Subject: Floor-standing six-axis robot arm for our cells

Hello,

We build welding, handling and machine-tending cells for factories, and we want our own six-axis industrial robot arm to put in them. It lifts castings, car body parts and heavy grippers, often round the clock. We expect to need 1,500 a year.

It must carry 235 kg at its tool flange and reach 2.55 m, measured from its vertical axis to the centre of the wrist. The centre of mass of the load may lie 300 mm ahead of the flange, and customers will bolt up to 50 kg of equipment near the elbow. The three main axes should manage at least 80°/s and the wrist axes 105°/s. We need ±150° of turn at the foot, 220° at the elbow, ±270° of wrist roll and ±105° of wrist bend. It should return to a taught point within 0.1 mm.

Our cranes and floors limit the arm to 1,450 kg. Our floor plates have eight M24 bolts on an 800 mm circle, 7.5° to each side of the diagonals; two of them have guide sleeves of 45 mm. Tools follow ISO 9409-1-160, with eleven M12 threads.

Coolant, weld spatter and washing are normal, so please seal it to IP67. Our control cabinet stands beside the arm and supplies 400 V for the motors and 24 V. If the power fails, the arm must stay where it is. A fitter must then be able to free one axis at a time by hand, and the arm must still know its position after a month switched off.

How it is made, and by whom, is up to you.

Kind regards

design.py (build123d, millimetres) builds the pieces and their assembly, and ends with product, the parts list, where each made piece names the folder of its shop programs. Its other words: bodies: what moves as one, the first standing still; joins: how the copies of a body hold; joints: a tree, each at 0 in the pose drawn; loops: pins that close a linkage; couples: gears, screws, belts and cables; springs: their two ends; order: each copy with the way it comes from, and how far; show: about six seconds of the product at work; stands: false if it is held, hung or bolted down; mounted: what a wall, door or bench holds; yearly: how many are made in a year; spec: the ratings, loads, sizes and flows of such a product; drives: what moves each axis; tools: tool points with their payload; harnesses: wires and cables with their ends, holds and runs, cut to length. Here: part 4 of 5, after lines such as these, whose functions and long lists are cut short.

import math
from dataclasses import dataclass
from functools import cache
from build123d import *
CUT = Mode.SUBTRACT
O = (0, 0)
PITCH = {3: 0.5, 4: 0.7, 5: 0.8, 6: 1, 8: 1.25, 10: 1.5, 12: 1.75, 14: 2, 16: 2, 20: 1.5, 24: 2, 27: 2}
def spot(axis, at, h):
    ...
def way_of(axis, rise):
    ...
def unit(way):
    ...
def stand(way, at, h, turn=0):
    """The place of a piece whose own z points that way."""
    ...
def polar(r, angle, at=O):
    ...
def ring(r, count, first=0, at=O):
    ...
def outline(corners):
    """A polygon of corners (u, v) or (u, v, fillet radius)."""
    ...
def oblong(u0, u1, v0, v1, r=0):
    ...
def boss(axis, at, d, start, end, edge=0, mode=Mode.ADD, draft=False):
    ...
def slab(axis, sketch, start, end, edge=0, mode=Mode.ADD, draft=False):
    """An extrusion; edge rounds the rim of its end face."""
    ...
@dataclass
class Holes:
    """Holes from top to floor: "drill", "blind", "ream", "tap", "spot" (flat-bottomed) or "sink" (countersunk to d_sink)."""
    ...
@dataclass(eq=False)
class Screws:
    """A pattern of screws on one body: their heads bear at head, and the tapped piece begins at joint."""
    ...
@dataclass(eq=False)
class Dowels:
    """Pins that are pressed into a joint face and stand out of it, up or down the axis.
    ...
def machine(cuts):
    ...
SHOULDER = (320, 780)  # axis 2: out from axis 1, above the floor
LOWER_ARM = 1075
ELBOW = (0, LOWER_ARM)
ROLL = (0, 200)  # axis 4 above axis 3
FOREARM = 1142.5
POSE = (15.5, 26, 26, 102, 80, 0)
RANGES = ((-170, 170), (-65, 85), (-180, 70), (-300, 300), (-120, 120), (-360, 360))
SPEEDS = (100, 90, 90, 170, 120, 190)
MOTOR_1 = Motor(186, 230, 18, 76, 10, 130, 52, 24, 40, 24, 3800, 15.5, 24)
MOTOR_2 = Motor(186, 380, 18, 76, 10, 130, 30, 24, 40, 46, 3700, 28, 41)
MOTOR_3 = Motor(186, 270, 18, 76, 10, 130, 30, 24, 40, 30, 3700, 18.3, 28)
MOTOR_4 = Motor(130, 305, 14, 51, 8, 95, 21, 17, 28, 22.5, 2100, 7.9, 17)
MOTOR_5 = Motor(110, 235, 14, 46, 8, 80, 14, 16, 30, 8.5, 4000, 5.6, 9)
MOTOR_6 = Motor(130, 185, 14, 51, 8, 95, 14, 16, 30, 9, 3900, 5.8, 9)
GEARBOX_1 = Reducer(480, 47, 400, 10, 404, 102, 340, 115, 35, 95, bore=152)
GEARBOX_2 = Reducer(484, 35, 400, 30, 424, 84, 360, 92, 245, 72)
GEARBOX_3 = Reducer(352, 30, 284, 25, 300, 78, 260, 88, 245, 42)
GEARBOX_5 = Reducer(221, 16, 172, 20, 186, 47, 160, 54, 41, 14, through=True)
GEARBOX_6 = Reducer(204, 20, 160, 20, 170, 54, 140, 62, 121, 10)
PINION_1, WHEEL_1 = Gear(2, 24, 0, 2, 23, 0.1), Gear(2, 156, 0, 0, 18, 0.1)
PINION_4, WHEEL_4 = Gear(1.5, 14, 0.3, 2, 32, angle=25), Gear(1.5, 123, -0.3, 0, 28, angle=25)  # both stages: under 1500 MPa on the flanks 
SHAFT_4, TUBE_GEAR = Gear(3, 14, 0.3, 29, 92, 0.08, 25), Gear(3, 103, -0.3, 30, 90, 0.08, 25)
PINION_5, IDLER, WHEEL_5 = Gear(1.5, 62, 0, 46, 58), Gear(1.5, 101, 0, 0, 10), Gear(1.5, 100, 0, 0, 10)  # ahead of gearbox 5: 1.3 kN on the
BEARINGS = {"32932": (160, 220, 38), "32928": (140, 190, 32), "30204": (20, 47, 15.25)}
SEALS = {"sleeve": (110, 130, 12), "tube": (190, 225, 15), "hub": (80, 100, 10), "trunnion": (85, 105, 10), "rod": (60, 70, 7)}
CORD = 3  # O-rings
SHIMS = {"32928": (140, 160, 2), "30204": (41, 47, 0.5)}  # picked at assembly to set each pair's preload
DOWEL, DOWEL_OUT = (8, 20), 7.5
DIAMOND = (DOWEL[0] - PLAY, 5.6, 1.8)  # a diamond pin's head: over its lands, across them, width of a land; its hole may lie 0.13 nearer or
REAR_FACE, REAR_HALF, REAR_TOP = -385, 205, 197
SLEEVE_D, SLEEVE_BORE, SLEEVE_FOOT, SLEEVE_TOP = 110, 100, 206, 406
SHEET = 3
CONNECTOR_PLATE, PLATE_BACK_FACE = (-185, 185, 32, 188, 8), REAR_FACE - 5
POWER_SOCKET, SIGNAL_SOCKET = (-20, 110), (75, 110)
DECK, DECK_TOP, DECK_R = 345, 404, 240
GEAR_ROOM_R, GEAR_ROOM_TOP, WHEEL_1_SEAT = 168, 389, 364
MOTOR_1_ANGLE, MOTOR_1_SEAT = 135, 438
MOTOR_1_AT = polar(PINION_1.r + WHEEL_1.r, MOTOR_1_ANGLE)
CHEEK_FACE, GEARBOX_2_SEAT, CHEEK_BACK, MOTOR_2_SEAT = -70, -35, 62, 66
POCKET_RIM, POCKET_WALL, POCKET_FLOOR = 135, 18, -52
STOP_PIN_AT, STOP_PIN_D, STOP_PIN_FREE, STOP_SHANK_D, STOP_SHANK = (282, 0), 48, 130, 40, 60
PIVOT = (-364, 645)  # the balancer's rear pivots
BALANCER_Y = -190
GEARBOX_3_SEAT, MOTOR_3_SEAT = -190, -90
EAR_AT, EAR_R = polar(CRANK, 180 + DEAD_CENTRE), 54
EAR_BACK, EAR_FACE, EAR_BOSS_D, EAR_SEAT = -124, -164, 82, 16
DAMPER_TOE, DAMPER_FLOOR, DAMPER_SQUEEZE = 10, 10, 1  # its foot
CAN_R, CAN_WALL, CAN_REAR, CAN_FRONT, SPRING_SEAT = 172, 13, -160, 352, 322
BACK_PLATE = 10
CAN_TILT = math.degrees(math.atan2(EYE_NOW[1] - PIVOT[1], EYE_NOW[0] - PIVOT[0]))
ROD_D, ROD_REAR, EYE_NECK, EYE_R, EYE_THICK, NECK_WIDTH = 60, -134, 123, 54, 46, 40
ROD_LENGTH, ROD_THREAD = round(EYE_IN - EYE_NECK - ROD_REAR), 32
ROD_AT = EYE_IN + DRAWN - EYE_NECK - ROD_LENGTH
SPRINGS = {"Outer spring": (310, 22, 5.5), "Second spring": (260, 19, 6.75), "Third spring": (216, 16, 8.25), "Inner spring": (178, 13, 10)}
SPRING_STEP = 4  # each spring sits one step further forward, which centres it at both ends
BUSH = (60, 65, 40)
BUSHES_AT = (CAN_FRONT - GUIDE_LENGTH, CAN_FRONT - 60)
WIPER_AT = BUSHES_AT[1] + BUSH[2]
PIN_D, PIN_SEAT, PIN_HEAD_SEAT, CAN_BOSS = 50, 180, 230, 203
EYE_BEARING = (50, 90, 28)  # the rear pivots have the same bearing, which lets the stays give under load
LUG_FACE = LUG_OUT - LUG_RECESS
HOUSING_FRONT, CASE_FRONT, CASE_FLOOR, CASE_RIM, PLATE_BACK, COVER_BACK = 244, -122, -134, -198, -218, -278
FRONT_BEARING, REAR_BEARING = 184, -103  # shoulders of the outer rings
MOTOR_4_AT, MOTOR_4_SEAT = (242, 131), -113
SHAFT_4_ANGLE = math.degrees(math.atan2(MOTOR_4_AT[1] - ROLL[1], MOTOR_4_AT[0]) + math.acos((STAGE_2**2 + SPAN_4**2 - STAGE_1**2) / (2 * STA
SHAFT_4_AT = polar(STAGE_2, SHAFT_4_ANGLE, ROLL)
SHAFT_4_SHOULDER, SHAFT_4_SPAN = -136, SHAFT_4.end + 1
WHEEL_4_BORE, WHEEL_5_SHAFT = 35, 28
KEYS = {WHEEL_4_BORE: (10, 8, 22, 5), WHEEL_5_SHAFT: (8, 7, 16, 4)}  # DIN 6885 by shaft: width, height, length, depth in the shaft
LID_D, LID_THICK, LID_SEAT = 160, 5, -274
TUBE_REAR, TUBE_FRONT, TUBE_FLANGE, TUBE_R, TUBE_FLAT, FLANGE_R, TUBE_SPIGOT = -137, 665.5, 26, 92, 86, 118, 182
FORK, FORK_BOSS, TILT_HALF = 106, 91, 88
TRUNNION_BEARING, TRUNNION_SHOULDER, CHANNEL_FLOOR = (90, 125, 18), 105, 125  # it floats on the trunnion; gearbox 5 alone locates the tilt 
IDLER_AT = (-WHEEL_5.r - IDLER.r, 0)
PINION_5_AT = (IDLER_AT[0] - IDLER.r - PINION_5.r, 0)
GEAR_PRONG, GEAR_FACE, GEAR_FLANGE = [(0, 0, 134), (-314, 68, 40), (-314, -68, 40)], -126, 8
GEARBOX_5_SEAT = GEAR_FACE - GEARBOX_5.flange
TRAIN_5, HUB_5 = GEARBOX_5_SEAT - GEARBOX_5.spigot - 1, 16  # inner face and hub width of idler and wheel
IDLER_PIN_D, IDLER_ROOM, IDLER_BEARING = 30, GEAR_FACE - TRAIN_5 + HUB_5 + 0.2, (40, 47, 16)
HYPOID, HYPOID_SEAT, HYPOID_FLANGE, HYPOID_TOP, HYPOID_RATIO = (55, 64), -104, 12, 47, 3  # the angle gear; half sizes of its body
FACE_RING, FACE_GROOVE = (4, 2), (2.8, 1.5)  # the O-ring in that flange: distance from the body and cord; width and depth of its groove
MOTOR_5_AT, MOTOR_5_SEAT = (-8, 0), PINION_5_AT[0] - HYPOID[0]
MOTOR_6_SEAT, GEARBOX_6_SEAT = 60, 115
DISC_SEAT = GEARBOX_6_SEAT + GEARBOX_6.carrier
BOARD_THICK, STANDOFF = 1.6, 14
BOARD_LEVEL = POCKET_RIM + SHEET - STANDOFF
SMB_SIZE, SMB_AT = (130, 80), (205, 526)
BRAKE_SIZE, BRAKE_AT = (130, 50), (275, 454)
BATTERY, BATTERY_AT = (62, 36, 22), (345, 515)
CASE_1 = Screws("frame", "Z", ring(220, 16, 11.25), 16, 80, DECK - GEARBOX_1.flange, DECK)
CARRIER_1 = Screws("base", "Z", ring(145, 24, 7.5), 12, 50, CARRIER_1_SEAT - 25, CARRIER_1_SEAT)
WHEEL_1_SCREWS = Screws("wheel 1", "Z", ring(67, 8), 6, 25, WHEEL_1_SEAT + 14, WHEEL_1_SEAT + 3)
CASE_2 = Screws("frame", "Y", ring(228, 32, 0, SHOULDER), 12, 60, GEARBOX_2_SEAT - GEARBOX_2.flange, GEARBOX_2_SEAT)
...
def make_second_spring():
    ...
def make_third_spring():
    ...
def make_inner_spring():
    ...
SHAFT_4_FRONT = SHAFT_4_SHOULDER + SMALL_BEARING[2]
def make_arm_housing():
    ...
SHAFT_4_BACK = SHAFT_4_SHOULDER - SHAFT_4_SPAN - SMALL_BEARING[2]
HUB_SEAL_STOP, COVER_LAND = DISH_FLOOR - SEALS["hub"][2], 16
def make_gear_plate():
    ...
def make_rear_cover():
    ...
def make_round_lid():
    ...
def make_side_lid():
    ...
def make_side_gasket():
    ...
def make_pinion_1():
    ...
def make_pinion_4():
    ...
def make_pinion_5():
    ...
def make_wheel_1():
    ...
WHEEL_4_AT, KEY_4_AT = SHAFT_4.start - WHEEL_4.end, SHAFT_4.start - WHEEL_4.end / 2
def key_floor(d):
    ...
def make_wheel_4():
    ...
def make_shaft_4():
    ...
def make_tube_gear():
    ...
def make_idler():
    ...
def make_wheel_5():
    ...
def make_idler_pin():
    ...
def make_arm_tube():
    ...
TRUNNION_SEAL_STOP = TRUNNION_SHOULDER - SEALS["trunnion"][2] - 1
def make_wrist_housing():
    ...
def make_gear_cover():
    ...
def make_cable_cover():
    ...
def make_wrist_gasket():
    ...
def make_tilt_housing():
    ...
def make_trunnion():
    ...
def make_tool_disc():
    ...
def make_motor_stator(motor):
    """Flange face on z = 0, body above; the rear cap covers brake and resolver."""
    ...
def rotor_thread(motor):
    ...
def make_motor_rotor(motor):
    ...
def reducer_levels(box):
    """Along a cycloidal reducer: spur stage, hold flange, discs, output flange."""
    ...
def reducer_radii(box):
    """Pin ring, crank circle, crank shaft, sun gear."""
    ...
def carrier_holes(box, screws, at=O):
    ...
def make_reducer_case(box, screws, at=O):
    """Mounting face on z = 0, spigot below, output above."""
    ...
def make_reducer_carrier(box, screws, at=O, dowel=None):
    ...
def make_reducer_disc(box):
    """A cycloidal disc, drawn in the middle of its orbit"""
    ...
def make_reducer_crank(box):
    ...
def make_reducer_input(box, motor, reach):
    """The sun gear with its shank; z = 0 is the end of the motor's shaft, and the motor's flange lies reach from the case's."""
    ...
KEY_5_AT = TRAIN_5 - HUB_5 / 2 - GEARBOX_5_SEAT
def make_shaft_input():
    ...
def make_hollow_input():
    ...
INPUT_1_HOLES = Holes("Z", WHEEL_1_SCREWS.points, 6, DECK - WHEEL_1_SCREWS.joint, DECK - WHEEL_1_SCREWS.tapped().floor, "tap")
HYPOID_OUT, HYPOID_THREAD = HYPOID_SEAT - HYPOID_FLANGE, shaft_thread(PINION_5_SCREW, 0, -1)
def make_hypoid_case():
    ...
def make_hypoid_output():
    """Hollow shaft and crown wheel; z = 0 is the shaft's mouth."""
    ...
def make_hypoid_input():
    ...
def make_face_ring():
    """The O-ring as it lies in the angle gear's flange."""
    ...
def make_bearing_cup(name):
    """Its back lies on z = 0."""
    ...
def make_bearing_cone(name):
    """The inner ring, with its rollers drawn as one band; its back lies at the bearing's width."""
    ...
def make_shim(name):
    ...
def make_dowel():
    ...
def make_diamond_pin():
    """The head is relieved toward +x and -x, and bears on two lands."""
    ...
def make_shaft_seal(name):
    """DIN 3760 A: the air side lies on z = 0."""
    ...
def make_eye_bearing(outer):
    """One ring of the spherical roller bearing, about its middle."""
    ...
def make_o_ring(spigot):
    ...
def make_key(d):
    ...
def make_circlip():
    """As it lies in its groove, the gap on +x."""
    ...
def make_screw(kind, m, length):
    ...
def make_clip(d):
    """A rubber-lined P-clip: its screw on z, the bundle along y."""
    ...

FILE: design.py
def make_cover_grommet():
    """Lies on the gear plate, and the notch of the rear cover closes over it."""
    x0, _, y0, y1, r = COVER_NOTCH
    ends = COVER_ENTRY[2] - GROMMET_LENGTH / 2, COVER_ENTRY[2] + GROMMET_LENGTH / 2
    return plate_piece("Z", outline([(PLATE_BACK, y0 - 1), (PLATE_BACK, y1 + 1), (x0 - 1, y1 + 1, r + 1), (x0 - 1, y0 - 1, r + 1)]), *ends, [Holes("Z", [COVER_ENTRY[:2]], WRIST_BUNDLE, *ends)])


def make_power_socket():
    """Bulkhead housing of size 24 B: fixing holes 130 x 32, cut-out 112 x 35."""
    with BuildPart() as socket:
        slab("Z", oblong(-70, 70, -21.5, 21.5, 4), 0, 5)
        slab("Z", oblong(-60, 60, -21, 21, 4), 5, 28)
        slab("Z", oblong(-55, 55, -17, 17, 2), 0, -SOCKET_BACK)
        slab("Z", oblong(-55, 55, -17, 17, 2), 28, 12, mode=CUT)
        boss("Z", [(11 * i - 44, 8 * j - 12) for i in range(9) for j in range(4)], 2.5, 12, 24)
        machine([own(SOCKET_SCREWS, 5, 0, POWER_SOCKET)])
    return socket.part


def make_signal_socket():
    return lathe_piece([(0, -SOCKET_BACK), (10, -SOCKET_BACK), (10, 0), (14, 0), (14, 4), (11.5, 4), (11.5, 22), (9.5, 22), (9.5, 8), (0, 8)])


def make_socket_nut():
    with BuildPart() as nut:
        with BuildSketch():
            RegularPolygon(12, 6, major_radius=False)
            Circle(10, mode=CUT)
        extrude(amount=4)
    return nut.part


def make_battery():
    length, width, height = BATTERY
    with BuildPart() as battery:
        slab("Z", oblong(-length / 2, length / 2, -width / 2, width / 2, 5), 0, height, 4)
        slab("Z", oblong(-45, 45, -7, 7, 6), 0, 7)
        machine([own(BATTERY_SCREWS, 7, 0, BATTERY_AT)])
    return battery.part


# ---------------------------------------------------------------- Where the links stand
ON_FRAME = Rot(0, 0, POSE[0])
ON_ARM = ON_FRAME * Pos(SHOULDER[0], 0, SHOULDER[1]) * Rot(0, POSE[1], 0)
ON_HOUSING = ON_ARM * Pos(0, 0, LOWER_ARM) * Rot(0, POSE[2], 0)
ON_TUBE = ON_HOUSING * Pos(0, *ROLL) * Rot(POSE[3], 0, 0)
ON_WRIST = ON_TUBE * Pos(FOREARM, 0, 0)
ON_TILT = ON_WRIST * Rot(0, POSE[4], 0)
ON_DISC = ON_TILT * Rot(POSE[5], 0, 0)
ON_CAN = ON_FRAME * Pos(PIVOT[0], BALANCER_Y, PIVOT[1]) * Rot(0, 90 - CAN_TILT, 0) * Rot(0, 0, 180)
ON_ROD = ON_CAN * Pos(0, 0, ROD_AT)
ON = {"base": Location(), "frame": ON_FRAME, "wheel 1": ON_FRAME, "lower arm": ON_ARM, "arm housing": ON_HOUSING, "tube": ON_TUBE, "wrist": ON_WRIST,
      "tilt": ON_TILT, "disc": ON_DISC, "balancer": ON_CAN, "piston": ON_ROD}


def point(body, *xyz):
    return [round(v, 3) for v in (ON[body] * Pos(*xyz)).position]


def heading(body, way):
    way = unit(way) if isinstance(way, str) else Vector(*way).normalized()
    return [round(v, 6) for v in (ON[body] * Pos(way)).position - ON[body].position]


def meshed(gear, turn, other, toward):
    """How far the other gear is turned so that its teeth fall into the gaps of the first."""
    return toward + 180 + (180 + (toward - turn) * gear.teeth) / other.teeth


def rotor_behind(pinion, motor):
    return pinion * Rot(180, 0, 0) * Pos(0, 0, motor.stub)


def reducer_inside(place, box, cranks):
    _, _, z2, z3 = reducer_levels(box)
    piece = make_reducer_crank(box) if cranks else make_reducer_disc(box)
    return [place * Pos(*p) * piece for p in (ring(reducer_radii(box)[1], 3) if cranks else [(0, 0, z2), (0, 0, (z2 + z3) / 2 + 0.5)])]


MOTOR_ON = {1: "frame", 2: "frame", 3: "arm housing", 4: "arm housing", 5: "wrist", 6: "tilt"}
AT_MOTOR = {1: ON_FRAME * stand("+Z", MOTOR_1_AT, MOTOR_1_SEAT, -45), 2: ON_FRAME * stand("+Y", SHOULDER, MOTOR_2_SEAT, 90), 3: ON_HOUSING * stand("+Y", O, MOTOR_3_SEAT, 180),
            4: ON_HOUSING * stand("+X", MOTOR_4_AT, MOTOR_4_SEAT, -90), 5: ON_WRIST * stand("-X", MOTOR_5_AT, MOTOR_5_SEAT), 6: ON_TILT * stand("-X", O, MOTOR_6_SEAT)}
AT_CASE = {1: ON_FRAME * stand("-Z", O, DECK), 2: ON_FRAME * stand("-Y", SHOULDER, GEARBOX_2_SEAT), 3: ON_HOUSING * stand("-Y", O, GEARBOX_3_SEAT),
           5: ON_WRIST * stand("+Y", O, GEARBOX_5_SEAT), 6: ON_TILT * stand("+X", O, GEARBOX_6_SEAT)}
AT_CARRIER = {1: stand("-Z", O, DECK), 2: ON_ARM * stand("-Y", O, GEARBOX_2_SEAT), 3: ON_ARM * stand("-Y", ELBOW, GEARBOX_3_SEAT),
              5: ON_TILT * stand("+Y", O, GEARBOX_5_SEAT), 6: ON_DISC * stand("+X", O, GEARBOX_6_SEAT)}
SHAFT_4_TURN = meshed(TUBE_GEAR, -POSE[3], SHAFT_4, -SHAFT_4_ANGLE)
MOTOR_4_BEARING = -math.degrees(math.atan2(MOTOR_4_AT[1] - SHAFT_4_AT[1], MOTOR_4_AT[0] - SHAFT_4_AT[0]))
IDLER_TURN = meshed(WHEEL_5, -POSE[4], IDLER, 180)
AT_SHAFT_4 = ON_HOUSING * stand("-X", SHAFT_4_AT, SHAFT_4_SHOULDER, SHAFT_4_TURN)
AT_IDLER = ON_WRIST * stand("-Y", IDLER_AT, TRAIN_5, IDLER_TURN)
AT_PINION_5 = ON_WRIST * stand("-Y", PINION_5_AT, HYPOID_OUT, meshed(IDLER, IDLER_TURN, PINION_5, 180))
AT_INPUT = {n: AT_MOTOR[n] * Pos(0, 0, -MOTORS[n].stub) * Rot(180, 0, 0) for n in (2, 3, 5, 6)}
AT_INPUT[1] = ON_FRAME * stand("-Z", MOTOR_1_AT, MOTOR_1_SEAT - MOTOR_1.stub, -meshed(WHEEL_1, 0, PINION_1, MOTOR_1_ANGLE))
AT_INPUT[4] = ON_HOUSING * stand("-X", MOTOR_4_AT, MOTOR_4_SEAT - MOTOR_4.stub, meshed(WHEEL_4, SHAFT_4_TURN, PINION_4, MOTOR_4_BEARING))
ON |= {f"rotor {n}": place for n, place in AT_INPUT.items()} | {"pinion 5": AT_PINION_5}
AT_BEARING = {"32932": ON_HOUSING * stand("+X", ROLL, FRONT_BEARING), "32928": ON_HOUSING * stand("-X", ROLL, REAR_BEARING)}
AT_SMALL_BEARINGS = [ON_HOUSING * stand("-X", SHAFT_4_AT, SHAFT_4_FRONT), ON_HOUSING * stand("+X", SHAFT_4_AT, SHAFT_4_BACK)]
AT_EYE = ON_ROD * Plane((0, 0, ROD_LENGTH + EYE_NECK), (0, 0, 1), (0, 1, 0)).location
AT_PIVOTS = [ON_CAN * stand(way_of("Y", side), O, side * PIN_SEAT) for side in (1, -1)]
AT_SMB, AT_BRAKE_BOARD = (ON_FRAME * stand("-Y", at, BOARD_LEVEL) for at in (SMB_AT, BRAKE_AT))

FASTENERS = [CASE_1, CARRIER_1, WHEEL_1_SCREWS, CASE_2, CARRIER_2, CASE_3, CARRIER_3, CASE_5, CARRIER_5, CASE_6, CARRIER_6, MOTOR_1_SCREWS, MOTOR_2_SCREWS, MOTOR_3_SCREWS, MOTOR_4_SCREWS,
             MOTOR_5_SCREWS, MOTOR_6_SCREWS, PLATE_SCREWS, GUARD_SCREWS, BOTTOM_SCREWS, SOCKET_SCREWS, POCKET_SCREWS, BOARD_SCREWS, BUTTON_GUARD_SCREWS, BATTERY_SCREWS, STOP_SCREW,
             SHOULDER_DAMPER_SCREWS, ELBOW_DAMPER_SCREWS, EYE_PIN_SCREW, *PIVOT_SCREWS, NIPPLES, BACK_SCREWS, CAP_SCREWS, GUIDE_SCREWS, PISTON_SCREWS, CASE_SCREWS, REAR_COVER_SCREWS, LID_SCREWS,
             SIDE_LID_SCREWS, TUBE_GEAR_SCREWS, WRIST_SCREWS, HYPOID_SCREWS, TRUNNION_SCREWS, GEAR_COVER_SCREWS, CABLE_COVER_SCREWS, EARTH_SCREW, SLEEVE_LID_SCREWS, *DRAW_SCREWS.values(), PINION_5_SCREW,
             DRAIN_PLUG, LEVEL_PLUG, DECK_PLUG, CHEEK_PLUGS, ELBOW_PLUGS, BARREL_PLUG, BARREL_SIDE_PLUG, CASE_PLUGS, WRIST_PLUGS, *TILT_PLUGS, *[clip.screw for clip in CLIPS.values()]]
DOWELS = [CASE_DOWELS, COVER_DOWELS, TUBE_DOWEL, WRIST_DOWEL, TILT_DOWEL, DISC_DOWEL]


def dowels():
    return several(make_dowel(), [ON[d.body] * d.place(p) for d in DOWELS for p in d.points[:-1]])

def diamond_pins():
    return several(make_diamond_pin(), [ON[d.body] * d.place(d.points[-1]) for d in DOWELS])


def screws(name):
    return [ON[s.body] * stand(s.way, p, s.joint if s.kind == "Shoulder screw" else s.head) * make_screw(s.kind, s.m, s.length) for s in FASTENERS if s.name == name for p in s.points]


def clips(d):
    return several(make_clip(d), [ON[c.screw.body] * c.place for c in CLIPS.values() if c.d == d])


def grommets(d):
    return [ON[g.body] * stand("+" + g.axis, g.centre, g.middle - GROMMET_LENGTH / 2) * make_tube(d - GROMMET_UNDER, g.hole + GROMMET_OVER, GROMMET_LENGTH) for g in GROMMETS.values() if g.d == d]


def several(piece, places):
    return [place * piece for place in places]


if __name__ == "__main__":
    assembly = Compound(children=[
        Location() * make_base(),  # Base-1
        Pos(0, 0, SLEEVE_FOOT) * make_cable_sleeve(),  # Cable sleeve-1
        Location() * make_connector_plate(),  # Connector plate-1
        Location() * make_connector_gasket(),  # Connector gasket-1
        stand("-X", POWER_SOCKET, PLATE_BACK_FACE) * make_power_socket(),  # Power socket-1
        stand("-X", SIGNAL_SOCKET, PLATE_BACK_FACE) * make_signal_socket(),  # Signal socket-1
        stand("+X", SIGNAL_SOCKET, REAR_FACE) * make_socket_nut(),  # Socket nut-1
        Location() * make_rear_guard(),  # Rear guard-1
        Location() * make_bottom_plate(),  # Bottom plate-1
        Location() * make_bottom_gasket(),  # Bottom gasket-1
        AT_CASE[1] * make_reducer_case(GEARBOX_1, CASE_1),  # Gearbox 1 case-1
        AT_CARRIER[1] * make_reducer_carrier(GEARBOX_1, CARRIER_1),  # Gearbox 1 carrier-1
        *reducer_inside(AT_CARRIER[1], GEARBOX_1, False),  # Gearbox 1 disc
        *reducer_inside(AT_CARRIER[1], GEARBOX_1, True),  # Gearbox 1 crank
        AT_CASE[1] * make_hollow_input(),  # Gearbox 1 input-1
        AT_CASE[1] * Pos(0, 0, -5) * make_o_ring(GEARBOX_1.spigot_d),  # O-ring 395-1
        ON_FRAME * Pos(0, 0, WHEEL_1_SEAT) * make_wheel_1(),  # Wheel 1-1
        ON_FRAME * stand("-Z", O, GEAR_ROOM_TOP + SEALS["sleeve"][2]) * make_shaft_seal("sleeve"),  # Sleeve seal-1
        ON_FRAME * make_sleeve_lid(),  # Sleeve lid-1
        ON_FRAME * make_sleeve_gasket(),  # Sleeve gasket-1
        ON_FRAME * Pos(*STOP_PIN_AT, DECK) * make_stop_pin(),  # Stop pin-1
        AT_MOTOR[1] * make_motor_stator(MOTOR_1),  # Motor 1 stator-1
        rotor_behind(AT_INPUT[1], MOTOR_1) * make_motor_rotor(MOTOR_1),  # Motor 1 rotor-1
        *several(make_o_ring(MOTOR_1.pilot), [AT_MOTOR[n] * Pos(0, 0, -5) for n in (1, 2, 3)]),  # O-ring 125
        AT_INPUT[1] * make_pinion_1(),  # Pinion 1-1
        *grommets(TRUNK),  # Trunk grommet
        *grommets(ARM_BUNDLE),  # Arm grommet
        *grommets(MOTOR_BUNDLE),  # Motor grommet
        ON_FRAME * make_pocket_cover(),  # Pocket cover-1
        ON_FRAME * make_pocket_gasket(),  # Pocket gasket-1
        ON_FRAME * make_button_membrane(),  # Button membrane-1
        ON_FRAME * make_button_guard(),  # Button guard-1
        *several(make_tube(3, STANDOFF_D, STANDOFF), [ON_FRAME * stand("-Y", p, POCKET_RIM + SHEET) for p in BOARD_SCREWS.points]),  # Standoff
        AT_SMB * make_measurement_board(),  # Measurement board-1
        AT_BRAKE_BOARD * make_brake_board(),  # Brake board-1
        ON_FRAME * stand("-Y", BATTERY_AT, POCKET_RIM) * make_battery(),  # Battery-1
        AT_MOTOR[2] * make_motor_stator(MOTOR_2),  # Motor 2 stator-1
        rotor_behind(AT_INPUT[2], MOTOR_2) * make_motor_rotor(MOTOR_2),  # Motor 2 rotor-1
        AT_CASE[2] * make_reducer_case(GEARBOX_2, CASE_2, SHOULDER),  # Gearbox 2 case-1
        AT_CARRIER[2] * make_reducer_carrier(GEARBOX_2, CARRIER_2),  # Gearbox 2 carrier-1
        *reducer_inside(AT_CARRIER[2], GEARBOX_2, False),  # Gearbox 2 disc
        *reducer_inside(AT_CARRIER[2], GEARBOX_2, True),  # Gearbox 2 crank
        AT_INPUT[2] * make_reducer_input(GEARBOX_2, MOTOR_2, MOTOR_2_SEAT - GEARBOX_2_SEAT),  # Gearbox 2 input-1
        AT_CASE[2] * Pos(0, 0, -5) * make_o_ring(GEARBOX_2.spigot_d),  # O-ring 395-2
        ON_ARM * make_lower_arm(),  # Lower arm-1
        ON_ARM * make_window_guard(),  # Window guard-1
        *several(make_damper(), [ON_ARM * stand("+Y", at, s.joint + DAMPER_SQUEEZE, -angle) for s, at, angle in DAMPERS]),  # Damper
        ON_CAN * make_balancer_housing(),  # Balancer housing-1
        ON_CAN * make_balancer_back_plate(),  # Balancer back plate-1
        ON_CAN * stand("-Z", O, CAN_REAR - BACK_PLATE) * make_balancer_cap(),  # Balancer cap-1
        ON_CAN * Pos(0, 0, CAN_FRONT) * make_rod_guide(),  # Rod guide-1
        *several(make_tube(*BUSH), [ON_CAN * Pos(0, 0, z) for z in BUSHES_AT]),  # Guide bush
        ON_CAN * Pos(0, 0, WIPER_AT) * make_shaft_seal("rod"),  # Rod seal-1
        ON_CAN * stand("-Z", O, SPRING_SEAT) * make_outer_spring(),  # Outer spring-1
        ON_CAN * stand("-Z", O, SPRING_SEAT + SPRING_STEP) * make_second_spring(),  # Second spring-1
        ON_CAN * stand("-Z", O, SPRING_SEAT + 2 * SPRING_STEP) * make_third_spring(),  # Third spring-1
        ON_CAN * stand("-Z", O, SPRING_SEAT + 3 * SPRING_STEP) * make_inner_spring(),  # Inner spring-1
        ON_ROD * make_piston(),  # Piston-1
        ON_ROD * make_piston_rod(),  # Piston rod-1
        AT_EYE * make_rod_eye(),  # Rod eye-1
        AT_EYE * make_eye_bearing(True),  # Eye bearing outer ring-1
        AT_EYE * make_eye_bearing(False),  # Eye bearing inner ring-1
        AT_EYE * Pos(0, 0, CIRCLIP_GROOVE.floor) * make_circlip(),  # Eye circlip-1
        ON_ARM * stand("-Y", EAR_AT, EAR_FACE) * make_eye_spacer(),  # Eye spacer-1
        ON_ARM * stand("-Y", EAR_AT, EYE_PIN_FOOT) * make_eye_pin(),  # Eye pin-1
        *several(make_pivot_pin(), AT_PIVOTS),  # Pivot pin
        *several(make_tube(*EYE_BEARING), [pin * Pos(0, 0, LUG_FACE - EYE_BEARING[2] - PIN_SEAT) for pin in AT_PIVOTS]),  # Pivot bearing
        AT_MOTOR[3] * make_motor_stator(MOTOR_3),  # Motor 3 stator-1
        rotor_behind(AT_INPUT[3], MOTOR_3) * make_motor_rotor(MOTOR_3),  # Motor 3 rotor-1
        AT_CASE[3] * make_reducer_case(GEARBOX_3, CASE_3),  # Gearbox 3 case-1
        AT_CARRIER[3] * make_reducer_carrier(GEARBOX_3, CARRIER_3, ELBOW),  # Gearbox 3 carrier-1
        *reducer_inside(AT_CARRIER[3], GEARBOX_3, False),  # Gearbox 3 disc
        *reducer_inside(AT_CARRIER[3], GEARBOX_3, True),  # Gearbox 3 crank
        AT_INPUT[3] * make_reducer_input(GEARBOX_3, MOTOR_3, MOTOR_3_SEAT - GEARBOX_3_SEAT),  # Gearbox 3 input-1
        AT_CASE[3] * Pos(0, 0, -5) * make_o_ring(GEARBOX_3.spigot_d),  # O-ring 279-1
        ON_HOUSING * make_arm_housing(),  # Arm housing-1
        ON_HOUSING * make_gear_plate(),  # Gear plate-1
        ON_HOUSING * make_rear_cover(),  # Rear cover-1
        ON_HOUSING * stand("-X", ROLL, LID_SEAT) * make_round_lid(),  # Round lid-1
        ON_HOUSING * make_side_lid(),  # Side lid-1
        ON_HOUSING * make_side_gasket(),  # Side gasket-1
        ON_HOUSING * make_cover_grommet(),  # Cover grommet-1
        *dowels(),  # Dowel
        *diamond_pins(),  # Diamond pin
        AT_MOTOR[4] * make_motor_stator(MOTOR_4),  # Motor 4 stator-1
        rotor_behind(AT_INPUT[4], MOTOR_4) * make_motor_rotor(MOTOR_4),  # Motor 4 rotor-1
        *several(make_o_ring(MOTOR_4.pilot), [AT_MOTOR[n] * Pos(0, 0, -5) for n in (4, 6)]),  # O-ring 90
        AT_INPUT[4] * make_pinion_4(),  # Pinion 4-1
        AT_SHAFT_4 * make_shaft_4(),  # Pinion shaft 4-1
        AT_SHAFT_4 * Pos(0, 0, WHEEL_4_AT) * make_wheel_4(),  # Wheel 4-1
        AT_SHAFT_4 * Pos(key_floor(WHEEL_4_BORE), 0, KEY_4_AT) * make_key(WHEEL_4_BORE),  # Wheel 4 key-1
        AT_CARRIER[5] * Pos(key_floor(WHEEL_5_SHAFT), 0, KEY_5_AT) * make_key(WHEEL_5_SHAFT),  # Key-1
        *several(make_bearing_cup("30204"), AT_SMALL_BEARINGS),  # Bearing 30204 outer ring
        *several(make_bearing_cone("30204"), AT_SMALL_BEARINGS),  # Bearing 30204 inner ring
        ON_HOUSING * stand("-X", SHAFT_4_AT, SHAFT_4_BACK) * make_shim("30204"),  # Shim 41-1
        AT_BEARING["32932"] * make_bearing_cup("32932"),  # Bearing 32932 outer ring-1
        AT_BEARING["32932"] * make_bearing_cone("32932"),  # Bearing 32932 inner ring-1
        AT_BEARING["32928"] * make_bearing_cup("32928"),  # Bearing 32928 outer ring-1
        AT_BEARING["32928"] * make_bearing_cone("32928"),  # Bearing 32928 inner ring-1
        ON_TUBE * stand("+X", O, TUBE_REAR) * make_shim("32928"),  # Shim 140-1
        ON_HOUSING * stand("-X", ROLL, HOUSING_FRONT) * make_shaft_seal("tube"),  # Tube seal-1
        ON_HOUSING * stand("+X", ROLL, HUB_SEAL_STOP) * make_shaft_seal("hub"),  # Hub seal-1
        ON_TUBE * stand("+X", O, 0) * make_arm_tube(),  # Arm tube-1
        ON_TUBE * stand("-X", O, TUBE_REAR) * make_tube_gear(),  # Tube gear-1
        ON_WRIST * make_wrist_housing(),  # Wrist housing-1
        ON_WRIST * make_gear_cover(),  # Gear cover-1
        ON_WRIST * make_cable_cover(),  # Cable cover-1
        ON_WRIST * make_wrist_gasket(),  # Wrist gasket-1
        AT_MOTOR[5] * make_motor_stator(MOTOR_5),  # Motor 5 stator-1
        rotor_behind(AT_INPUT[5], MOTOR_5) * make_motor_rotor(MOTOR_5),  # Motor 5 rotor-1
        AT_MOTOR[5] * Pos(0, 0, -5) * make_o_ring(MOTOR_5.pilot),  # O-ring 75-1
        ON_WRIST * make_hypoid_case(),  # Angle gear case-1
        ON_WRIST * make_face_ring(),  # O-ring 150-1
        AT_INPUT[5] * make_hypoid_input(),  # Angle gear input-1
        AT_PINION_5 * make_hypoid_output(),  # Angle gear output-1
        AT_PINION_5 * make_pinion_5(),  # Pinion 5-1
        ON_WRIST * stand("-Y", IDLER_AT, GEAR_FACE) * make_idler_pin(),  # Idler pin-1
        AT_IDLER * make_idler(),  # Idler-1
        AT_IDLER * make_tube(*IDLER_BEARING),  # Idler bearing-1
        ON_TILT * stand("-Y", O, TRAIN_5) * make_wheel_5(),  # Wheel 5-1
        AT_CASE[5] * make_reducer_case(GEARBOX_5, CASE_5),  # Gearbox 5 case-1
        AT_CARRIER[5] * make_reducer_carrier(GEARBOX_5, CARRIER_5, O, TILT_DOWEL),  # Gearbox 5 carrier-1
        *reducer_inside(AT_CARRIER[5], GEARBOX_5, False),  # Gearbox 5 disc
        *reducer_inside(AT_CARRIER[5], GEARBOX_5, True),  # Gearbox 5 crank
        AT_CARRIER[5] * make_shaft_input(),  # Gearbox 5 input-1
        AT_CASE[5] * Pos(0, 0, GEARBOX_5.flange + 5) * make_o_ring(GEARBOX_5.body_d),  # O-ring 181-1
        ON_WRIST * stand("+Y", O, TRUNNION_SHOULDER) * make_tube(*TRUNNION_BEARING),  # Trunnion bearing-1
        ON_WRIST * stand("+Y", O, TRUNNION_SEAL_STOP) * make_shaft_seal("trunnion"),  # Trunnion seal-1
        ON_TILT * make_tilt_housing(),  # Tilt housing-1
        ON_TILT * stand("+Y", O, TILT_HALF) * make_trunnion(),  # Trunnion-1
        *grommets(TILT_BUNDLE),  # Trunnion grommet
        AT_MOTOR[6] * make_motor_stator(MOTOR_6),  # Motor 6 stator-1
        rotor_behind(AT_INPUT[6], MOTOR_6) * make_motor_rotor(MOTOR_6),  # Motor 6 rotor-1
        AT_CASE[6] * make_reducer_case(GEARBOX_6, CASE_6),  # Gearbox 6 case-1
        AT_CARRIER[6] * make_reducer_carrier(GEARBOX_6, CARRIER_6, O, DISC_DOWEL),  # Gearbox 6 carrier-1
        *reducer_inside(AT_CARRIER[6], GEARBOX_6, False),  # Gearbox 6 disc
        *reducer_inside(AT_CARRIER[6], GEARBOX_6, True),  # Gearbox 6 crank
        AT_INPUT[6] * make_reducer_input(GEARBOX_6, MOTOR_6, GEARBOX_6_SEAT - MOTOR_6_SEAT),  # Gearbox 6 input-1
        AT_CASE[6] * Pos(0, 0, -5) * make_o_ring(GEARBOX_6.spigot_d),  # O-ring 155-1
        ON_DISC * stand("+X", O, DISC_SEAT) * make_tool_disc(),  # Tool disc-1
        ON_FRAME * make_frame(),  # Frame-1
        *clips(9),  # Cable clip 9
        *clips(14),  # Cable clip 14
        *clips(18),  # Cable clip 18
        *clips(23),  # Cable clip 23
        *clips(28),  # Cable clip 28
        *screws("Oil plug"),  # Oil plug
        *screws("Grease nipple"),  # Grease nipple
        *screws("Screw M3x8"),  # Screw M3x8
        *screws("Screw M3x10"),  # Screw M3x10
        *screws("Screw M4x10"),  # Screw M4x10
        *screws("Screw M5x70"),  # Screw M5x70
        *screws("Screw M6x12"),  # Screw M6x12
        *screws("Screw M6x16"),  # Screw M6x16
        *screws("Screw M6x20"),  # Screw M6x20
        *screws("Screw M6x25"),  # Screw M6x25
        *screws("Screw M6x50"),  # Screw M6x50
        *screws("Screw M6x70"),  # Screw M6x70
        *screws("Screw M8x25"),  # Screw M8x25
        *screws("Screw M8x30"),  # Screw M8x30
        *screws("Screw M8x35"),  # Screw M8x35
        *screws("Screw M8x50"),  # Screw M8x50
        *screws("Screw M8x70"),  # Screw M8x70
        *screws("Screw M8x100"),  # Screw M8x100
        *screws("Screw M10x40"),  # Screw M10x40
        *screws("Screw M10x90"),  # Screw M10x90
        *screws("Screw M12x50"),  # Screw M12x50
        *screws("Screw M12x55"),  # Screw M12x55
        *screws("Screw M12x60"),  # Screw M12x60
        *screws("Screw M14x80"),  # Screw M14x80
        *screws("Screw M16x50"),  # Screw M16x50
        *screws("Screw M16x70"),  # Screw M16x70
        *screws("Screw M16x80"),  # Screw M16x80
        *screws("Shoulder screw"),  # Shoulder screw
        *screws("Sunk screw M5x12"),  # Sunk screw M5x12
        *screws("Sunk screw M10x30"),  # Sunk screw M10x30
    ])


# ---------------------------------------------------------------- The product
ORANGE = "#f7a10c paint"
IRON, CAST_ALU, GEAR_STEEL, ALLOY, SHEET_STEEL = "ductile iron", "aluminium A356", "case-hardening steel 16MnCr5", "alloy steel 42CrMo4", "steel DC01"
MADE = [
    (IRON, ORANGE, "Base, Frame, Lower arm, Arm housing, Arm tube, Wrist housing, Tilt housing, Balancer housing, Rod guide, Rod eye, Gear plate"),
    (IRON, "cast iron", "Piston"),
    (CAST_ALU, ORANGE, "Rear cover, Gear cover, Cable cover"),
    ("aluminium 6061-T6", ORANGE, "Round lid, Balancer cap"),
    (GEAR_STEEL, "ground steel", "Pinion 1, Wheel 1, Pinion 4, Wheel 4, Pinion shaft 4, Tube gear, Pinion 5, Idler, Wheel 5, Idler pin"),
    (ALLOY, "ground steel", "Piston rod, Trunnion"),
    (ALLOY, "blackened steel", "Tool disc, Eye spacer"),
    (ALLOY, ORANGE, "Eye pin, Pivot pin, Stop pin"),
    ("structural steel S355", ORANGE, "Balancer back plate"),
    ("structural steel S355", "zinc steel", "Cable sleeve, Connector plate"),
    (SHEET_STEEL, ORANGE, "Bottom plate, Pocket cover, Button guard, Side lid, Sleeve lid"),
    (SHEET_STEEL, "#bfbfbf paint", "Rear guard"),
    ("spring steel", "blackened steel", ", ".join(SPRINGS)),
    ("rubber NBR", "black rubber", "Damper, Window guard, Pocket gasket, Button membrane, Side gasket, Wrist gasket, Sleeve gasket, Connector gasket, Bottom gasket"),
    ("FR4", "green", "Measurement board, Brake board"),
]
pieces = {name: {"folder": name.lower().replace(" ", "_"), "material": material, "finish": finish} for material, finish, names in MADE for name in names.split(", ")}
pieces["Piston rod"]["threads"] = [{"male": True, "d": 24, "pitch": PITCH[24], "from": [0, 0, ROD_LENGTH + 4], "to": [0, 0, ROD_LENGTH + ROD_THREAD]}, *ROD_CUTS[0].threads()]
pieces["Rod eye"]["threads"] = EYE_CUTS[-1].threads()


def buy(name, what, finish="ground steel", material="steel", **more):
    pieces[name] = {"bought": what, "finish": finish, "material": material, **more}


STATOR, ROTOR = ({n: f"Motor {n} {part}-1" for n in MOTORS} for part in ("stator", "rotor"))
for n, motor in MOTORS.items():
    what = f"AC servo motor {motor.side} x {motor.length}, 400 V, {motor.torque} Nm, {motor.rpm} rpm, with resolver and 24 V holding brake"
    buy(f"Motor {n} stator", what, ORANGE, grams=750 * motor.kg)
    buy(f"Motor {n} rotor", what, grams=250 * motor.kg, threads=rotor_thread(motor).threads())
GEARBOXES = {1: (GEARBOX_1, CARRIER_1, O), 2: (GEARBOX_2, CARRIER_2, O), 3: (GEARBOX_3, CARRIER_3, ELBOW), 5: (GEARBOX_5, CARRIER_5, O), 6: (GEARBOX_6, CARRIER_6, O)}
for n, (box, carrier_screws, centre) in GEARBOXES.items():
    what = f"cycloidal RV reducer {box.flange_d} mm, {box.ratio}:1, with angular-contact main bearings" + " and a keyed input shaft" * box.through
    buy(f"Gearbox {n} case", what, ORANGE, grams=360 * box.kg)
    buy(f"Gearbox {n} carrier", what, grams=380 * box.kg, threads=[] if box.through else carrier_holes(box, carrier_screws, centre).threads())
    buy(f"Gearbox {n} disc", what, grams=90 * box.kg)
    buy(f"Gearbox {n} crank", what)
    buy(f"Gearbox {n} input", what, threads=INPUT_1_HOLES.threads() * (n == 1))
what = f"hypoid right-angle gearbox 110 mm, {HYPOID_RATIO}:1, sealed hollow shaft, O-ring groove in the flange"
buy("Angle gear case", what, "aluminium", "aluminium", grams=4600, threads=[t for holes in (MOTOR_5_SCREWS.tapped(), *clip_cuts("hypoid")) for t in holes.threads()])
buy("Angle gear input", what)
buy("Angle gear output", what, threads=HYPOID_THREAD.threads())
for name, sizes in BEARINGS.items():
    for part in ("outer", "inner"):
        buy(f"Bearing {name} {part} ring", "taper roller bearing {}, {} x {} x {}".format(name, *sizes), material="bearing steel 100Cr6")
what = "sealed spherical roller bearing BS2-2210-2RS, {} x {} x {}".format(*EYE_BEARING)
for part in ("outer", "inner"):
    buy(f"Eye bearing {part} ring", what, material="bearing steel 100Cr6")
buy("Pivot bearing", what + ", with grease groove", material="bearing steel 100Cr6", grams=700)
buy("Eye circlip", "bore circlip DIN 472 90 x 3", "blackened steel", "spring steel", flexible=True)
for name, sizes in SEALS.items():
    buy(f"{name.capitalize()} seal", "rotary shaft seal {} x {} x {}, type A, nbr".format(*sizes), "black rubber", "rubber")
for bore in (75, 90, 125, 155, 181, 279, 395):
    buy(f"O-ring {bore}", f"O-ring {bore} x {CORD}, NBR", "black rubber", "rubber")
buy("O-ring 150", f"O-ring 150 x {FACE_RING[1]}, NBR", "black rubber", "rubber")
for d in {clip.d for clip in CLIPS.values()}:
    buy(f"Cable clip {d}", f"harness clamp for a bundle of {d} mm, rubber-lined steel band, one M6 screw", "zinc steel", grams=d)
for name, g in (("Trunk", GROMMETS["pocket in"]), ("Arm", GROMMETS["pocket out"]), ("Motor", GROMMETS["to motor 1"]), ("Trunnion", GROMMETS["trunnion"])):
    buy(f"{name} grommet", f"split cable grommet {g.d - GROMMET_UNDER} x {g.hole + GROMMET_OVER} x {GROMMET_LENGTH}, NBR", "black rubber", "rubber")
buy("Cover grommet", f"split cable entry block for a bundle of {WRIST_BUNDLE} mm, NBR", "black rubber", "rubber")
for sizes in SHIMS.values():
    buy(f"Shim {sizes[0]}", "shim ring {} x {} x {}, steel".format(*sizes))
buy("Rod seal", "rod wiper seal {} x {} x {}, metal case, nbr".format(*SEALS["rod"]), "black rubber", "rubber")
buy("Trunnion bearing", "deep-groove ball bearing 61918-2RS, 90 x 125 x 18", grams=590)
buy("Idler bearing", "needle roller bearing HK4016, 40 x 47 x 16", grams=39)
for name, d in (("Key", WHEEL_5_SHAFT), ("Wheel 4 key", WHEEL_4_BORE)):
    buy(name, "parallel key DIN 6885 A {} x {} x {}".format(*KEYS[d]), material="steel C45")
buy("Guide bush", "wrapped bush 60 x 65 x 40, PTFE-lined bronze", "bronze", "phosphor bronze")
buy("Power socket", "heavy-duty modular bulkhead socket 24 B, 500 V, 12 pins of 40 A and 24 of 16 A", "grey paint", "aluminium", grams=340)
buy("Signal socket", "M23 panel socket, 12 pins", "nickel", "brass", grams=45, threads=[{"male": True, "d": 20, "pitch": 1.5, "from": [0, 0, 0], "to": [0, 0, -SOCKET_BACK]}])
buy("Socket nut", "panel nut M20x1.5", "nickel", "brass", threads=[{"male": False, "d": 20, "pitch": 1.5, "from": [0, 0, 0], "to": [0, 0, 4]}])
buy("Battery", "NiMH backup battery pack 3.6 V 2 Ah with fuse and leads", "black plastic", "ABS", grams=110)
pieces["Standoff"] = {"bought": f"STANDOFF M3x{STANDOFF}"}
pieces["Dowel"] = {"bought": "ISO2338 {}x{}".format(*DOWEL)}
buy("Diamond pin", "diamond dowel pin {} x {}, hardened and ground, shank p6, relieved head {:g} x {}".format(*DOWEL, DIAMOND[0], DOWEL_OUT))
# Class 12.9, with threadlocker, which also seals the plugs and the holes that are tapped through.
for s in FASTENERS:
    pieces[s.name] = {"bought": f"{'ISO10642' if s.kind == 'Sunk screw' else 'ISO4762'} M{s.m}x{s.length}", "finish": ORANGE if s.m > 4 else "zinc steel"}
buy("Shoulder screw", "shoulder screw 10 x 10, M8, ISO 7379, 12.9", "blackened steel", grams=20.4, threads=[{"male": True, "d": 8, "pitch": 1.25, "from": [0, 0, -2.8], "to": [0, 0, -13]}])
buy("Oil plug", "screw plug DIN908 M20x1.5, steel, hexagon socket 10, with captive seal", ORANGE, grams=42, threads=[{"male": True, "d": 20, "pitch": 1.5, "from": [0, 0, 0], "to": [0, 0, -14]}])

buy("Grease nipple", "grease nipple DIN 71412 A M6, hexagon 7", "zinc steel", grams=3, threads=[{"male": True, "d": 6, "pitch": 1, "from": [0, 0, 0], "to": [0, 0, -NIPPLES.length]}])


def copies(*things):
    """Names of copies, from patterns of screws and from lists such as "Frame, Damper-2, Guide bush*2"."""
    names = []
    for thing in things:
        if isinstance(thing, Screws):
            before = sum(len(s.points) for s in FASTENERS[:FASTENERS.index(thing)] if s.name == thing.name)
            names += [f"{thing.name}-{before + k + 1}" for k in range(len(thing.points))]
        elif isinstance(thing, Dowels):
            before = sum(len(d.points) - 1 for d in DOWELS[:DOWELS.index(thing)])
            names += [f"Dowel-{before + k}" for k in range(1, len(thing.points))] + [f"Diamond pin-{DOWELS.index(thing) + 1}"]
        elif isinstance(thing, Clip):
            names.append(f"Cable clip {thing.d}-{[c for c in CLIPS.values() if c.d == thing.d].index(thing) + 1}")
        else:
            for item in thing.split(", "):
                name, _, count = item.partition("*")
                names += [name] if name[-2] == "-" or name[0] == "@" else [f"{name}-{k + 1}" for k in range(int(count or 1))]
    return names


def carrier(n):
    return f"Gearbox {n} carrier, Gearbox {n} disc*2, Gearbox {n} crank*3"


def fixings(*bodies):
    return [s for s in FASTENERS + DOWELS if s.body in bodies] + [c for c in CLIPS.values() if c.screw.body in bodies]


bodies = {
    "base": copies("Base, Cable sleeve, Connector plate, Power socket, Signal socket, Socket nut, Rear guard, Bottom plate, Connector gasket, Bottom gasket", carrier(1), *fixings("base")),
    "frame": copies("Frame, Gearbox 1 case, Gearbox 2 case, O-ring 395*2, O-ring 125*2, Sleeve seal, Stop pin, Pocket cover, Button guard, Standoff*8, Measurement board, Brake board",
                    "Pocket gasket, Button membrane, Battery, Pivot bearing*2, Sleeve lid, Sleeve gasket, Trunk grommet*2, Arm grommet, Motor grommet*2", STATOR[1], STATOR[2], *fixings("frame")),
    "lower arm": copies("Lower arm, Window guard, Damper*4, Eye pin, Eye spacer, Eye bearing inner ring", carrier(2), carrier(3), *fixings("lower arm")),
    "arm housing": copies("Arm housing, Gearbox 3 case, O-ring 279, O-ring 125-3, O-ring 90-1, Gear plate, Rear cover, Round lid, Side lid, Bearing 30204 outer ring*2",
                          "Bearing 32932 outer ring, Bearing 32928 outer ring, Tube seal, Hub seal, Side gasket, Cover grommet, Shim 41", STATOR[3], STATOR[4], *fixings("arm housing")),
    "wrist": copies("Arm tube, Tube gear, Bearing 32932 inner ring, Bearing 32928 inner ring, Wrist housing, Gear cover, Cable cover, Angle gear case, O-ring 75, O-ring 150, Idler pin",
                    "Gearbox 5 case, O-ring 181, Trunnion bearing, Trunnion seal, Shim 140, Wrist gasket", STATOR[5], *fixings("tube", "wrist")),
    "tilt": copies("Tilt housing, Trunnion, Trunnion grommet, Gearbox 6 case, O-ring 155, O-ring 90-2", carrier(5), STATOR[6], *fixings("tilt")),
    "disc": copies("Tool disc", carrier(6), *fixings("disc")),
    "balancer": copies("Balancer housing, Balancer back plate, Balancer cap, Rod guide, Guide bush*2, Rod seal, Pivot pin*2", *SPRINGS, *fixings("balancer")),
    "piston": copies("Piston, Piston rod, Rod eye, Eye bearing outer ring, Eye circlip", *fixings("piston")),
    "wheel 1": copies("Wheel 1, Gearbox 1 input", *fixings("wheel 1")),
    "shaft 4": copies("Pinion shaft 4, Wheel 4, Wheel 4 key, Bearing 30204 inner ring*2"),
    "idler": copies("Idler, Idler bearing"),
    "wheel 5": copies("Wheel 5, Gearbox 5 input, Key"),
    "pinion 5": copies("Pinion 5, Angle gear output", PINION_5_SCREW),
}
DRIVEN = dict(zip(MOTORS, copies("Pinion 1, Gearbox 2 input, Gearbox 3 input, Pinion 4, Angle gear input, Gearbox 6 input")))
bodies |= {f"rotor {n}": copies(ROTOR[n], DRIVEN[n], DRAW_SCREWS[motor]) for n, motor in MOTORS.items()}

PRESSED = {
    "Rear cover": "Cover grommet", "Frame": "Sleeve seal, Pivot bearing*2, Trunk grommet, Arm grommet, Motor grommet*2", "Pocket cover": "Standoff*8", "Rod guide": "Guide bush*2, Rod seal",
    "Rod eye": "Eye bearing outer ring", "Sleeve lid": "Trunk grommet-2", "Arm housing": "Bearing 32932 outer ring, Bearing 32928 outer ring, Bearing 30204 outer ring-1, Tube seal, Dowel-1, Diamond pin-1",
    "Gear plate": "Bearing 30204 outer ring-2, Hub seal", "Pinion shaft 4": "Wheel 4, Bearing 30204 inner ring*2", "Arm tube": "Bearing 32932 inner ring, Bearing 32928 inner ring, Diamond pin-3",
    "Wrist housing": "Trunnion bearing, Trunnion seal, Idler pin, Dowel-2, Diamond pin-2, Diamond pin-4", "Idler": "Idler bearing", "Gearbox 5 input": "Wheel 5",
    "Tilt housing": "Diamond pin-5", "Trunnion": "Trunnion grommet", "Tool disc": "Diamond pin-6", "Angle gear output": "Pinion 5", **{ROTOR[n]: DRIVEN[n] for n in MOTORS},
}
# Retaining compound on the sleeve and on the rod's thread, contact adhesive under the guard's lip
BONDED = {"Base": "Cable sleeve", "Piston rod": "Rod eye", "Lower arm": "Window guard"}
SNAPPED = {"Rod eye": "Eye circlip"}
SEALED = {"Base": "Gearbox 1 carrier", "Gear plate": "Arm housing, Rear cover", "Rear cover": "Round lid", "Arm tube": "Tube gear, Wrist housing", "Wrist housing": "Gear cover",
          "Tilt housing": "Gearbox 5 carrier, Trunnion", "Balancer housing": "Rod guide, Balancer back plate", "Balancer back plate": "Balancer cap"}


def hinge(name, on, moves, at, way, frame=None, **more):
    return {"name": name, "type": "hinge", "on": on, "moves": moves, "at": point(frame or on, *at), "axis": heading(frame or on, way), **more}


LINKS = ["base", "frame", "lower arm", "arm housing", "wrist", "tilt", "disc"]
AXES = [((0, 0, 290), "+Z"), ((0, -80, 0), "+Y"), ((0, -230, 0), "+Y"), ((-FOREARM, 0, 0), "+X"), ((0, 0, 0), "+Y"), ((145, 0, 0), "+X")]
joints = [hinge(f"axis {k + 1}", LINKS[k], LINKS[k + 1], at, way, LINKS[k + 1], range=[end - POSE[k] for end in RANGES[k]]) for k, (at, way) in enumerate(AXES)]
joints += [
    hinge("balancer swing", "frame", "balancer", spot("Y", PIVOT, BALANCER_Y), "+Y"),
    {**hinge("balancer stroke", "balancer", "piston", (0, 0, 270), "+Z"), "type": "slide"},
    hinge("wheel 1", "frame", "wheel 1", (0, 0, DECK), "+Z"),
    hinge("shaft 4", "arm housing", "shaft 4", spot("X", SHAFT_4_AT, SHAFT_4_SHOULDER), "+X"),
    hinge("wheel 5", "wrist", "wheel 5", spot("Y", O, GEARBOX_5_SEAT), "+Y"),
    hinge("idler", "wrist", "idler", spot("Y", IDLER_AT, TRAIN_5 - HUB_5 / 2), "+Y"),
    hinge("pinion 5", "wrist", "pinion 5", spot("Y", PINION_5_AT, -80), "+Y"),
    *[hinge(f"rotor {n}", MOTOR_ON[n], f"rotor {n}", (ON[MOTOR_ON[n]].inverse() * AT_MOTOR[n]).position, "+" + axis) for n, axis in zip(MOTORS, "ZYYXXX")],
]


def geared(follows, drive, between, gear, driver):
    return {"follows": follows, "drive": drive, "ratio": -driver.teeth / gear.teeth, "between": copies(between)}


couples = [
    *[{"follows": f"wheel {n}" if n in (1, 5) else f"rotor {n}", "drive": f"axis {n}", "ratio": box.ratio, "between": copies(f"Gearbox {n} input, Gearbox {n} carrier"), "unit": True}
      for n, (box, *_) in GEARBOXES.items()],
    geared("rotor 1", "wheel 1", "Pinion 1, Wheel 1", PINION_1, WHEEL_1),
    geared("shaft 4", "axis 4", "Pinion shaft 4, Tube gear", SHAFT_4, TUBE_GEAR),
    geared("rotor 4", "shaft 4", "Pinion 4, Wheel 4", PINION_4, WHEEL_4),
    geared("idler", "wheel 5", "Idler, Wheel 5", IDLER, WHEEL_5),
    geared("pinion 5", "idler", "Pinion 5, Idler", PINION_5, IDLER),
    {"follows": "rotor 5", "drive": "pinion 5", "ratio": HYPOID_RATIO, "between": copies("Angle gear input, Angle gear output"), "unit": True},
]
RATIOS = {1: GEARBOX_1.ratio * WHEEL_1.teeth / PINION_1.teeth, 2: GEARBOX_2.ratio, 3: GEARBOX_3.ratio, 4: WHEEL_4.teeth * TUBE_GEAR.teeth / (PINION_4.teeth * SHAFT_4.teeth),
          5: HYPOID_RATIO * GEARBOX_5.ratio * WHEEL_5.teeth / PINION_5.teeth, 6: GEARBOX_6.ratio}
EFFICIENCY = {1: 0.82, 2: 0.84, 3: 0.84, 4: 0.95, 5: 0.79, 6: 0.8}
PEAK_LIMIT = 18500  # N m; the controller holds axis 2 to this, to spare its reducer and stops
drives = [{"joint": f"axis {n}", "by": [STATOR[n], ROTOR[n]], "rated": rated, "peak": min(2.5 * rated, PEAK_LIMIT), "speed": SPEEDS[n - 1], "brake": True}
          for n, motor in MOTORS.items() for rated in [round(motor.torque * RATIOS[n] * EFFICIENCY[n], -1)]]


def put(what, body=None, way=None, travel=80):
    return {"put": copies(what)} | ({"from": heading(body, way), "travel": travel} if body else {})


def drive_in(*patterns, extra=4):
    return [put(s, s.body, s.way, s.length + extra) for s in patterns]


def press_in(dowels):
    return put(dowels, dowels.body, way_of(dowels.axis, dowels.out), 20)


def beside_tube():
    """The wrist's screws are laid against the tube in threes, and then pushed forward."""
    names = copies(WRIST_SCREWS)
    return [{"put": names[k:k + 3], "path": [[54 * v for v in heading("wrist", "-X")], [200 * v for v in heading("wrist", (0, *WRIST_SCREWS.points[k + 1]))]]} for k in range(0, len(names), 3)]


def clip_on(*names):
    return [step for clip in map(CLIPS.get, names) for step in (put(clip, clip.body, clip.up, 200), *drive_in(clip.screw, extra=200))]


def stretched(o_ring):
    return {"put": copies(o_ring), "in_place": "opened"}


def built(name, steps, body, way, travel):
    return [{"group": name, "steps": steps}, put("@" + name, body, way, travel)]


def gearbox(n, o_ring):
    return [put(f"Gearbox {n} case, {carrier(n)}" + f", Gearbox {n} input" * (n in (1, 5))), stretched(o_ring)]


def motor_in(n, way, o_ring, pattern, travel=90, extra=4):
    """The shank is chilled and the shaft's end warmed, so that no press force passes through the motor's bearings."""
    shaft = [put(DRIVEN[n], MOTOR_ON[n], -unit(way), 50), *drive_in(DRAW_SCREWS[MOTORS[n]])]
    return [*built(f"motor {n}", [put(f"{STATOR[n]}, {ROTOR[n]}"), stretched(o_ring), *shaft], MOTOR_ON[n], way, travel), *drive_in(pattern, extra=extra)]


HOUSING = "arm housing"
turret_steps = [
    put("Frame"), put("Sleeve seal", "frame", "-Z"),
    *built("gearbox 1", [*gearbox(1, "O-ring 395-1"), put("Wheel 1", "frame", "+Z"), *drive_in(WHEEL_1_SCREWS)], "frame", "-Z", 80), *drive_in(CASE_1),
    put("Stop pin", "frame", "-Z"), *drive_in(STOP_SCREW, DECK_PLUG, LEVEL_PLUG, CHEEK_PLUGS, NIPPLES),
    put("Pivot bearing-1", "balancer", "+Y"), put("Pivot bearing-2", "balancer", "-Y"),
    *[put(name, "frame", (-1, 0, 4), 700) for name in ("Sleeve gasket", "Sleeve lid")], *drive_in(SLEEVE_LID_SCREWS),
]
balancer_steps = [
    put("Balancer housing"),
    *built("guide", [put("Rod guide"), put("Guide bush-1", "balancer", "-Z"), put("Guide bush-2", "balancer", "+Z"), put("Rod seal", "balancer", "+Z")], "balancer", "+Z", 170), *drive_in(GUIDE_SCREWS),
    *[put(name, "balancer", "-Z", 500) for name in SPRINGS],  # a press holds the piston against them until the back plate is on
    *built("piston", [put("Piston rod"), put("Piston", "piston", "-Z"), *drive_in(PISTON_SCREWS)], "piston", "-Z", 600),
    *built("eye", [put("Rod eye"), put("Eye bearing outer ring, Eye bearing inner ring", "piston", "+Y"), put("Eye circlip", "piston", "+Y", 20)], "piston", "+Z", 40),
    put("Balancer back plate", "balancer", "-Z"), *drive_in(BACK_SCREWS), put("Eye spacer", "piston", "-Y", 20),
]
tube_steps = [put("Arm tube"), press_in(TUBE_DOWEL), put("Tube seal", HOUSING, "-X", 400), put("Bearing 32932 inner ring", HOUSING, "-X", 380)]  # each ring is pressed by its own face
shaft_4_steps = [put("Pinion shaft 4"), put("Wheel 4 key", HOUSING, (0, *polar(1, -SHAFT_4_TURN)), 20), put("Wheel 4", HOUSING, "+X"), put("Bearing 30204 inner ring-1", HOUSING, "+X")]
upper_arm_steps = [
    put("Arm housing"), *drive_in(ELBOW_PLUGS, BARREL_PLUG, BARREL_SIDE_PLUG, CASE_PLUGS), put("Side gasket", HOUSING, "+Y", 20), put("Side lid", HOUSING, "+Y", 20), *drive_in(SIDE_LID_SCREWS),
    put("Bearing 32932 outer ring", HOUSING, "+X"), put("Bearing 32928 outer ring", HOUSING, "-X", 110), put("Bearing 30204 outer ring-1", HOUSING, "-X"), press_in(CASE_DOWELS),
    *built("tube", tube_steps, HOUSING, "+X", 400), put("Bearing 32928 inner ring", HOUSING, "-X", 110), put("Shim 140", HOUSING, "-X"),
    *built("shaft 4", shaft_4_steps, HOUSING, "-X", 90), put("Tube gear", HOUSING, "-X", 120), *drive_in(TUBE_GEAR_SCREWS),
    put("Bearing 30204 inner ring-2", HOUSING, "-X"),  # warmed, it slides on behind the tube gear
    *built("gear plate", [put("Gear plate"), *[put(name, HOUSING, "+X") for name in ("Hub seal", "Shim 41", "Bearing 30204 outer ring-2")]], HOUSING, "-X", 60), *drive_in(CASE_SCREWS),
    *built("gearbox 3", gearbox(3, "O-ring 279"), HOUSING, "-Y", 200), *drive_in(CASE_3),
    *motor_in(3, "+Y", "O-ring 125-3", MOTOR_3_SCREWS, 450), *motor_in(4, "+X", "O-ring 90-1", MOTOR_4_SCREWS, 110),
]
tilt_steps = [
    put("Tilt housing"), press_in(TILT_DOWEL), *built("gearbox 6", gearbox(6, "O-ring 155"), "tilt", "+X", 90), *drive_in(CASE_6, *TILT_PLUGS),
    *motor_in(6, "-X", "O-ring 90-2", MOTOR_6_SCREWS, 150, MOTOR_6.length), *built("disc", [put("Tool disc"), press_in(DISC_DOWEL)], "disc", "+X", 80), *drive_in(CARRIER_6),
]
gearbox_5_steps = [*gearbox(5, "O-ring 181"), put("Key", "tilt", "+X", 20), put("Wheel 5", "wrist", "-Y")]  # pressed on the bench, with the shaft standing on an anvil
wrist_steps = [
    put("Wrist housing"), press_in(WRIST_DOWEL), put("Trunnion seal", "wrist", "+Y"), put("Trunnion bearing", "wrist", "+Y"), put("Idler pin", "wrist", "-Y"), press_in(COVER_DOWELS),
    *built("tilt", tilt_steps, "wrist", "+X", 260), put("Trunnion", "wrist", "+Y"), *drive_in(TRUNNION_SCREWS),
    *built("gearbox 5", gearbox_5_steps, "wrist", "-Y", 60), *drive_in(CASE_5), *drive_in(CARRIER_5, extra=40),
    *built("angle gear", [put("Angle gear case, Angle gear output"), stretched("O-ring 150"), put("Pinion 5", "wrist", "-Y"), *drive_in(PINION_5_SCREW)], "wrist", "-Y", 220), *drive_in(HYPOID_SCREWS),
    *built("idler", [put("Idler"), put("Idler bearing", "wrist", "-Y")], "wrist", "-Y", 50),
    *motor_in(5, "-X", "O-ring 75", MOTOR_5_SCREWS, 180),
    put("Gear cover", "wrist", "-Y"), *drive_in(GEAR_COVER_SCREWS, WRIST_PLUGS), put("Trunnion grommet", "wrist", "+Y", 40),
]
order = [
    put("Base"), put("Cable sleeve", "base", "+Z"), *drive_in(DRAIN_PLUG),
    *built("turret", turret_steps, "base", "+Z", 220), *drive_in(CARRIER_1),
    *motor_in(1, "+Z", "O-ring 125-1", MOTOR_1_SCREWS),
    *built("gearbox 2", gearbox(2, "O-ring 395-2"), "frame", "-Y", 200), *drive_in(CASE_2),
    *built("lower arm", [put("Lower arm"), put("Window guard", "lower arm", (0, 1, 2), 90), put("Damper*4", "lower arm", "+Y"), *drive_in(SHOULDER_DAMPER_SCREWS, ELBOW_DAMPER_SCREWS)], "frame", "-Y", 60), *drive_in(CARRIER_2, extra=360),
    *motor_in(2, "+Y", "O-ring 125-2", MOTOR_2_SCREWS, 200),
    *built("balancer", balancer_steps, "balancer", "+X", 300),  # four jack screws bring the eye into line, and come out once the pins are in
    put("Pivot pin-1", "balancer", "+Y"), put("Pivot pin-2", "balancer", "-Y"), *drive_in(*PIVOT_SCREWS), put("Eye pin", "frame", "-Y", 130), *drive_in(EYE_PIN_SCREW),
    put("Balancer cap", "balancer", "-Z"), *drive_in(CAP_SCREWS),
    *built("upper arm", upper_arm_steps, HOUSING, "+Y", 90), *drive_in(CARRIER_3, extra=200),
    *built("wrist", wrist_steps, "wrist", "+X", 120), *beside_tube(),
    *clip_on(*CLIPS), *drive_in(EARTH_SCREW, extra=150),
    put("Trunk grommet, Motor grommet-1", "frame", "-X", 60), put("Trunk grommet-2, Motor grommet-2", "frame", "+Z", 40), put("Cover grommet", HOUSING, "-X", 40), put("Arm grommet", "frame", "-Y", 40),
    put("Connector gasket", "base", "-X", 20), put("Bottom gasket", "base", "-Z", 40),
    *built("sockets", [put("Connector plate"), put("Power socket", "base", "-X"), *drive_in(SOCKET_SCREWS), put("Signal socket", "base", "-X"), put("Socket nut", "base", "+X")], "base", "-X", 40),
    *drive_in(PLATE_SCREWS), put("Bottom plate", "base", "-Z", 40), *drive_in(BOTTOM_SCREWS), put("Rear guard", "base", "+Z", 180), *drive_in(GUARD_SCREWS),
    put("Pocket gasket", "frame", "+Y", 20),
    *built("boards", [put("Pocket cover"), put("Standoff*8", "frame", "+Y", 20), put("Measurement board", "frame", "-Y"), put("Brake board", "frame", "-Y"), *drive_in(BOARD_SCREWS),
                      put("Battery", "frame", "-Y"), *drive_in(BATTERY_SCREWS), put("Button membrane", "frame", "+Y"), put("Button guard", "frame", "+Y"), *drive_in(BUTTON_GUARD_SCREWS)], "frame", "+Y", 50),
    *drive_in(POCKET_SCREWS),
    put("Rear cover", HOUSING, "-X"), *drive_in(REAR_COVER_SCREWS), put("Round lid", HOUSING, "-X"), *drive_in(LID_SCREWS),
    put("Wrist gasket", "wrist", "+Y"), put("Cable cover", "wrist", "+Y"), *drive_in(CABLE_COVER_SCREWS),
]
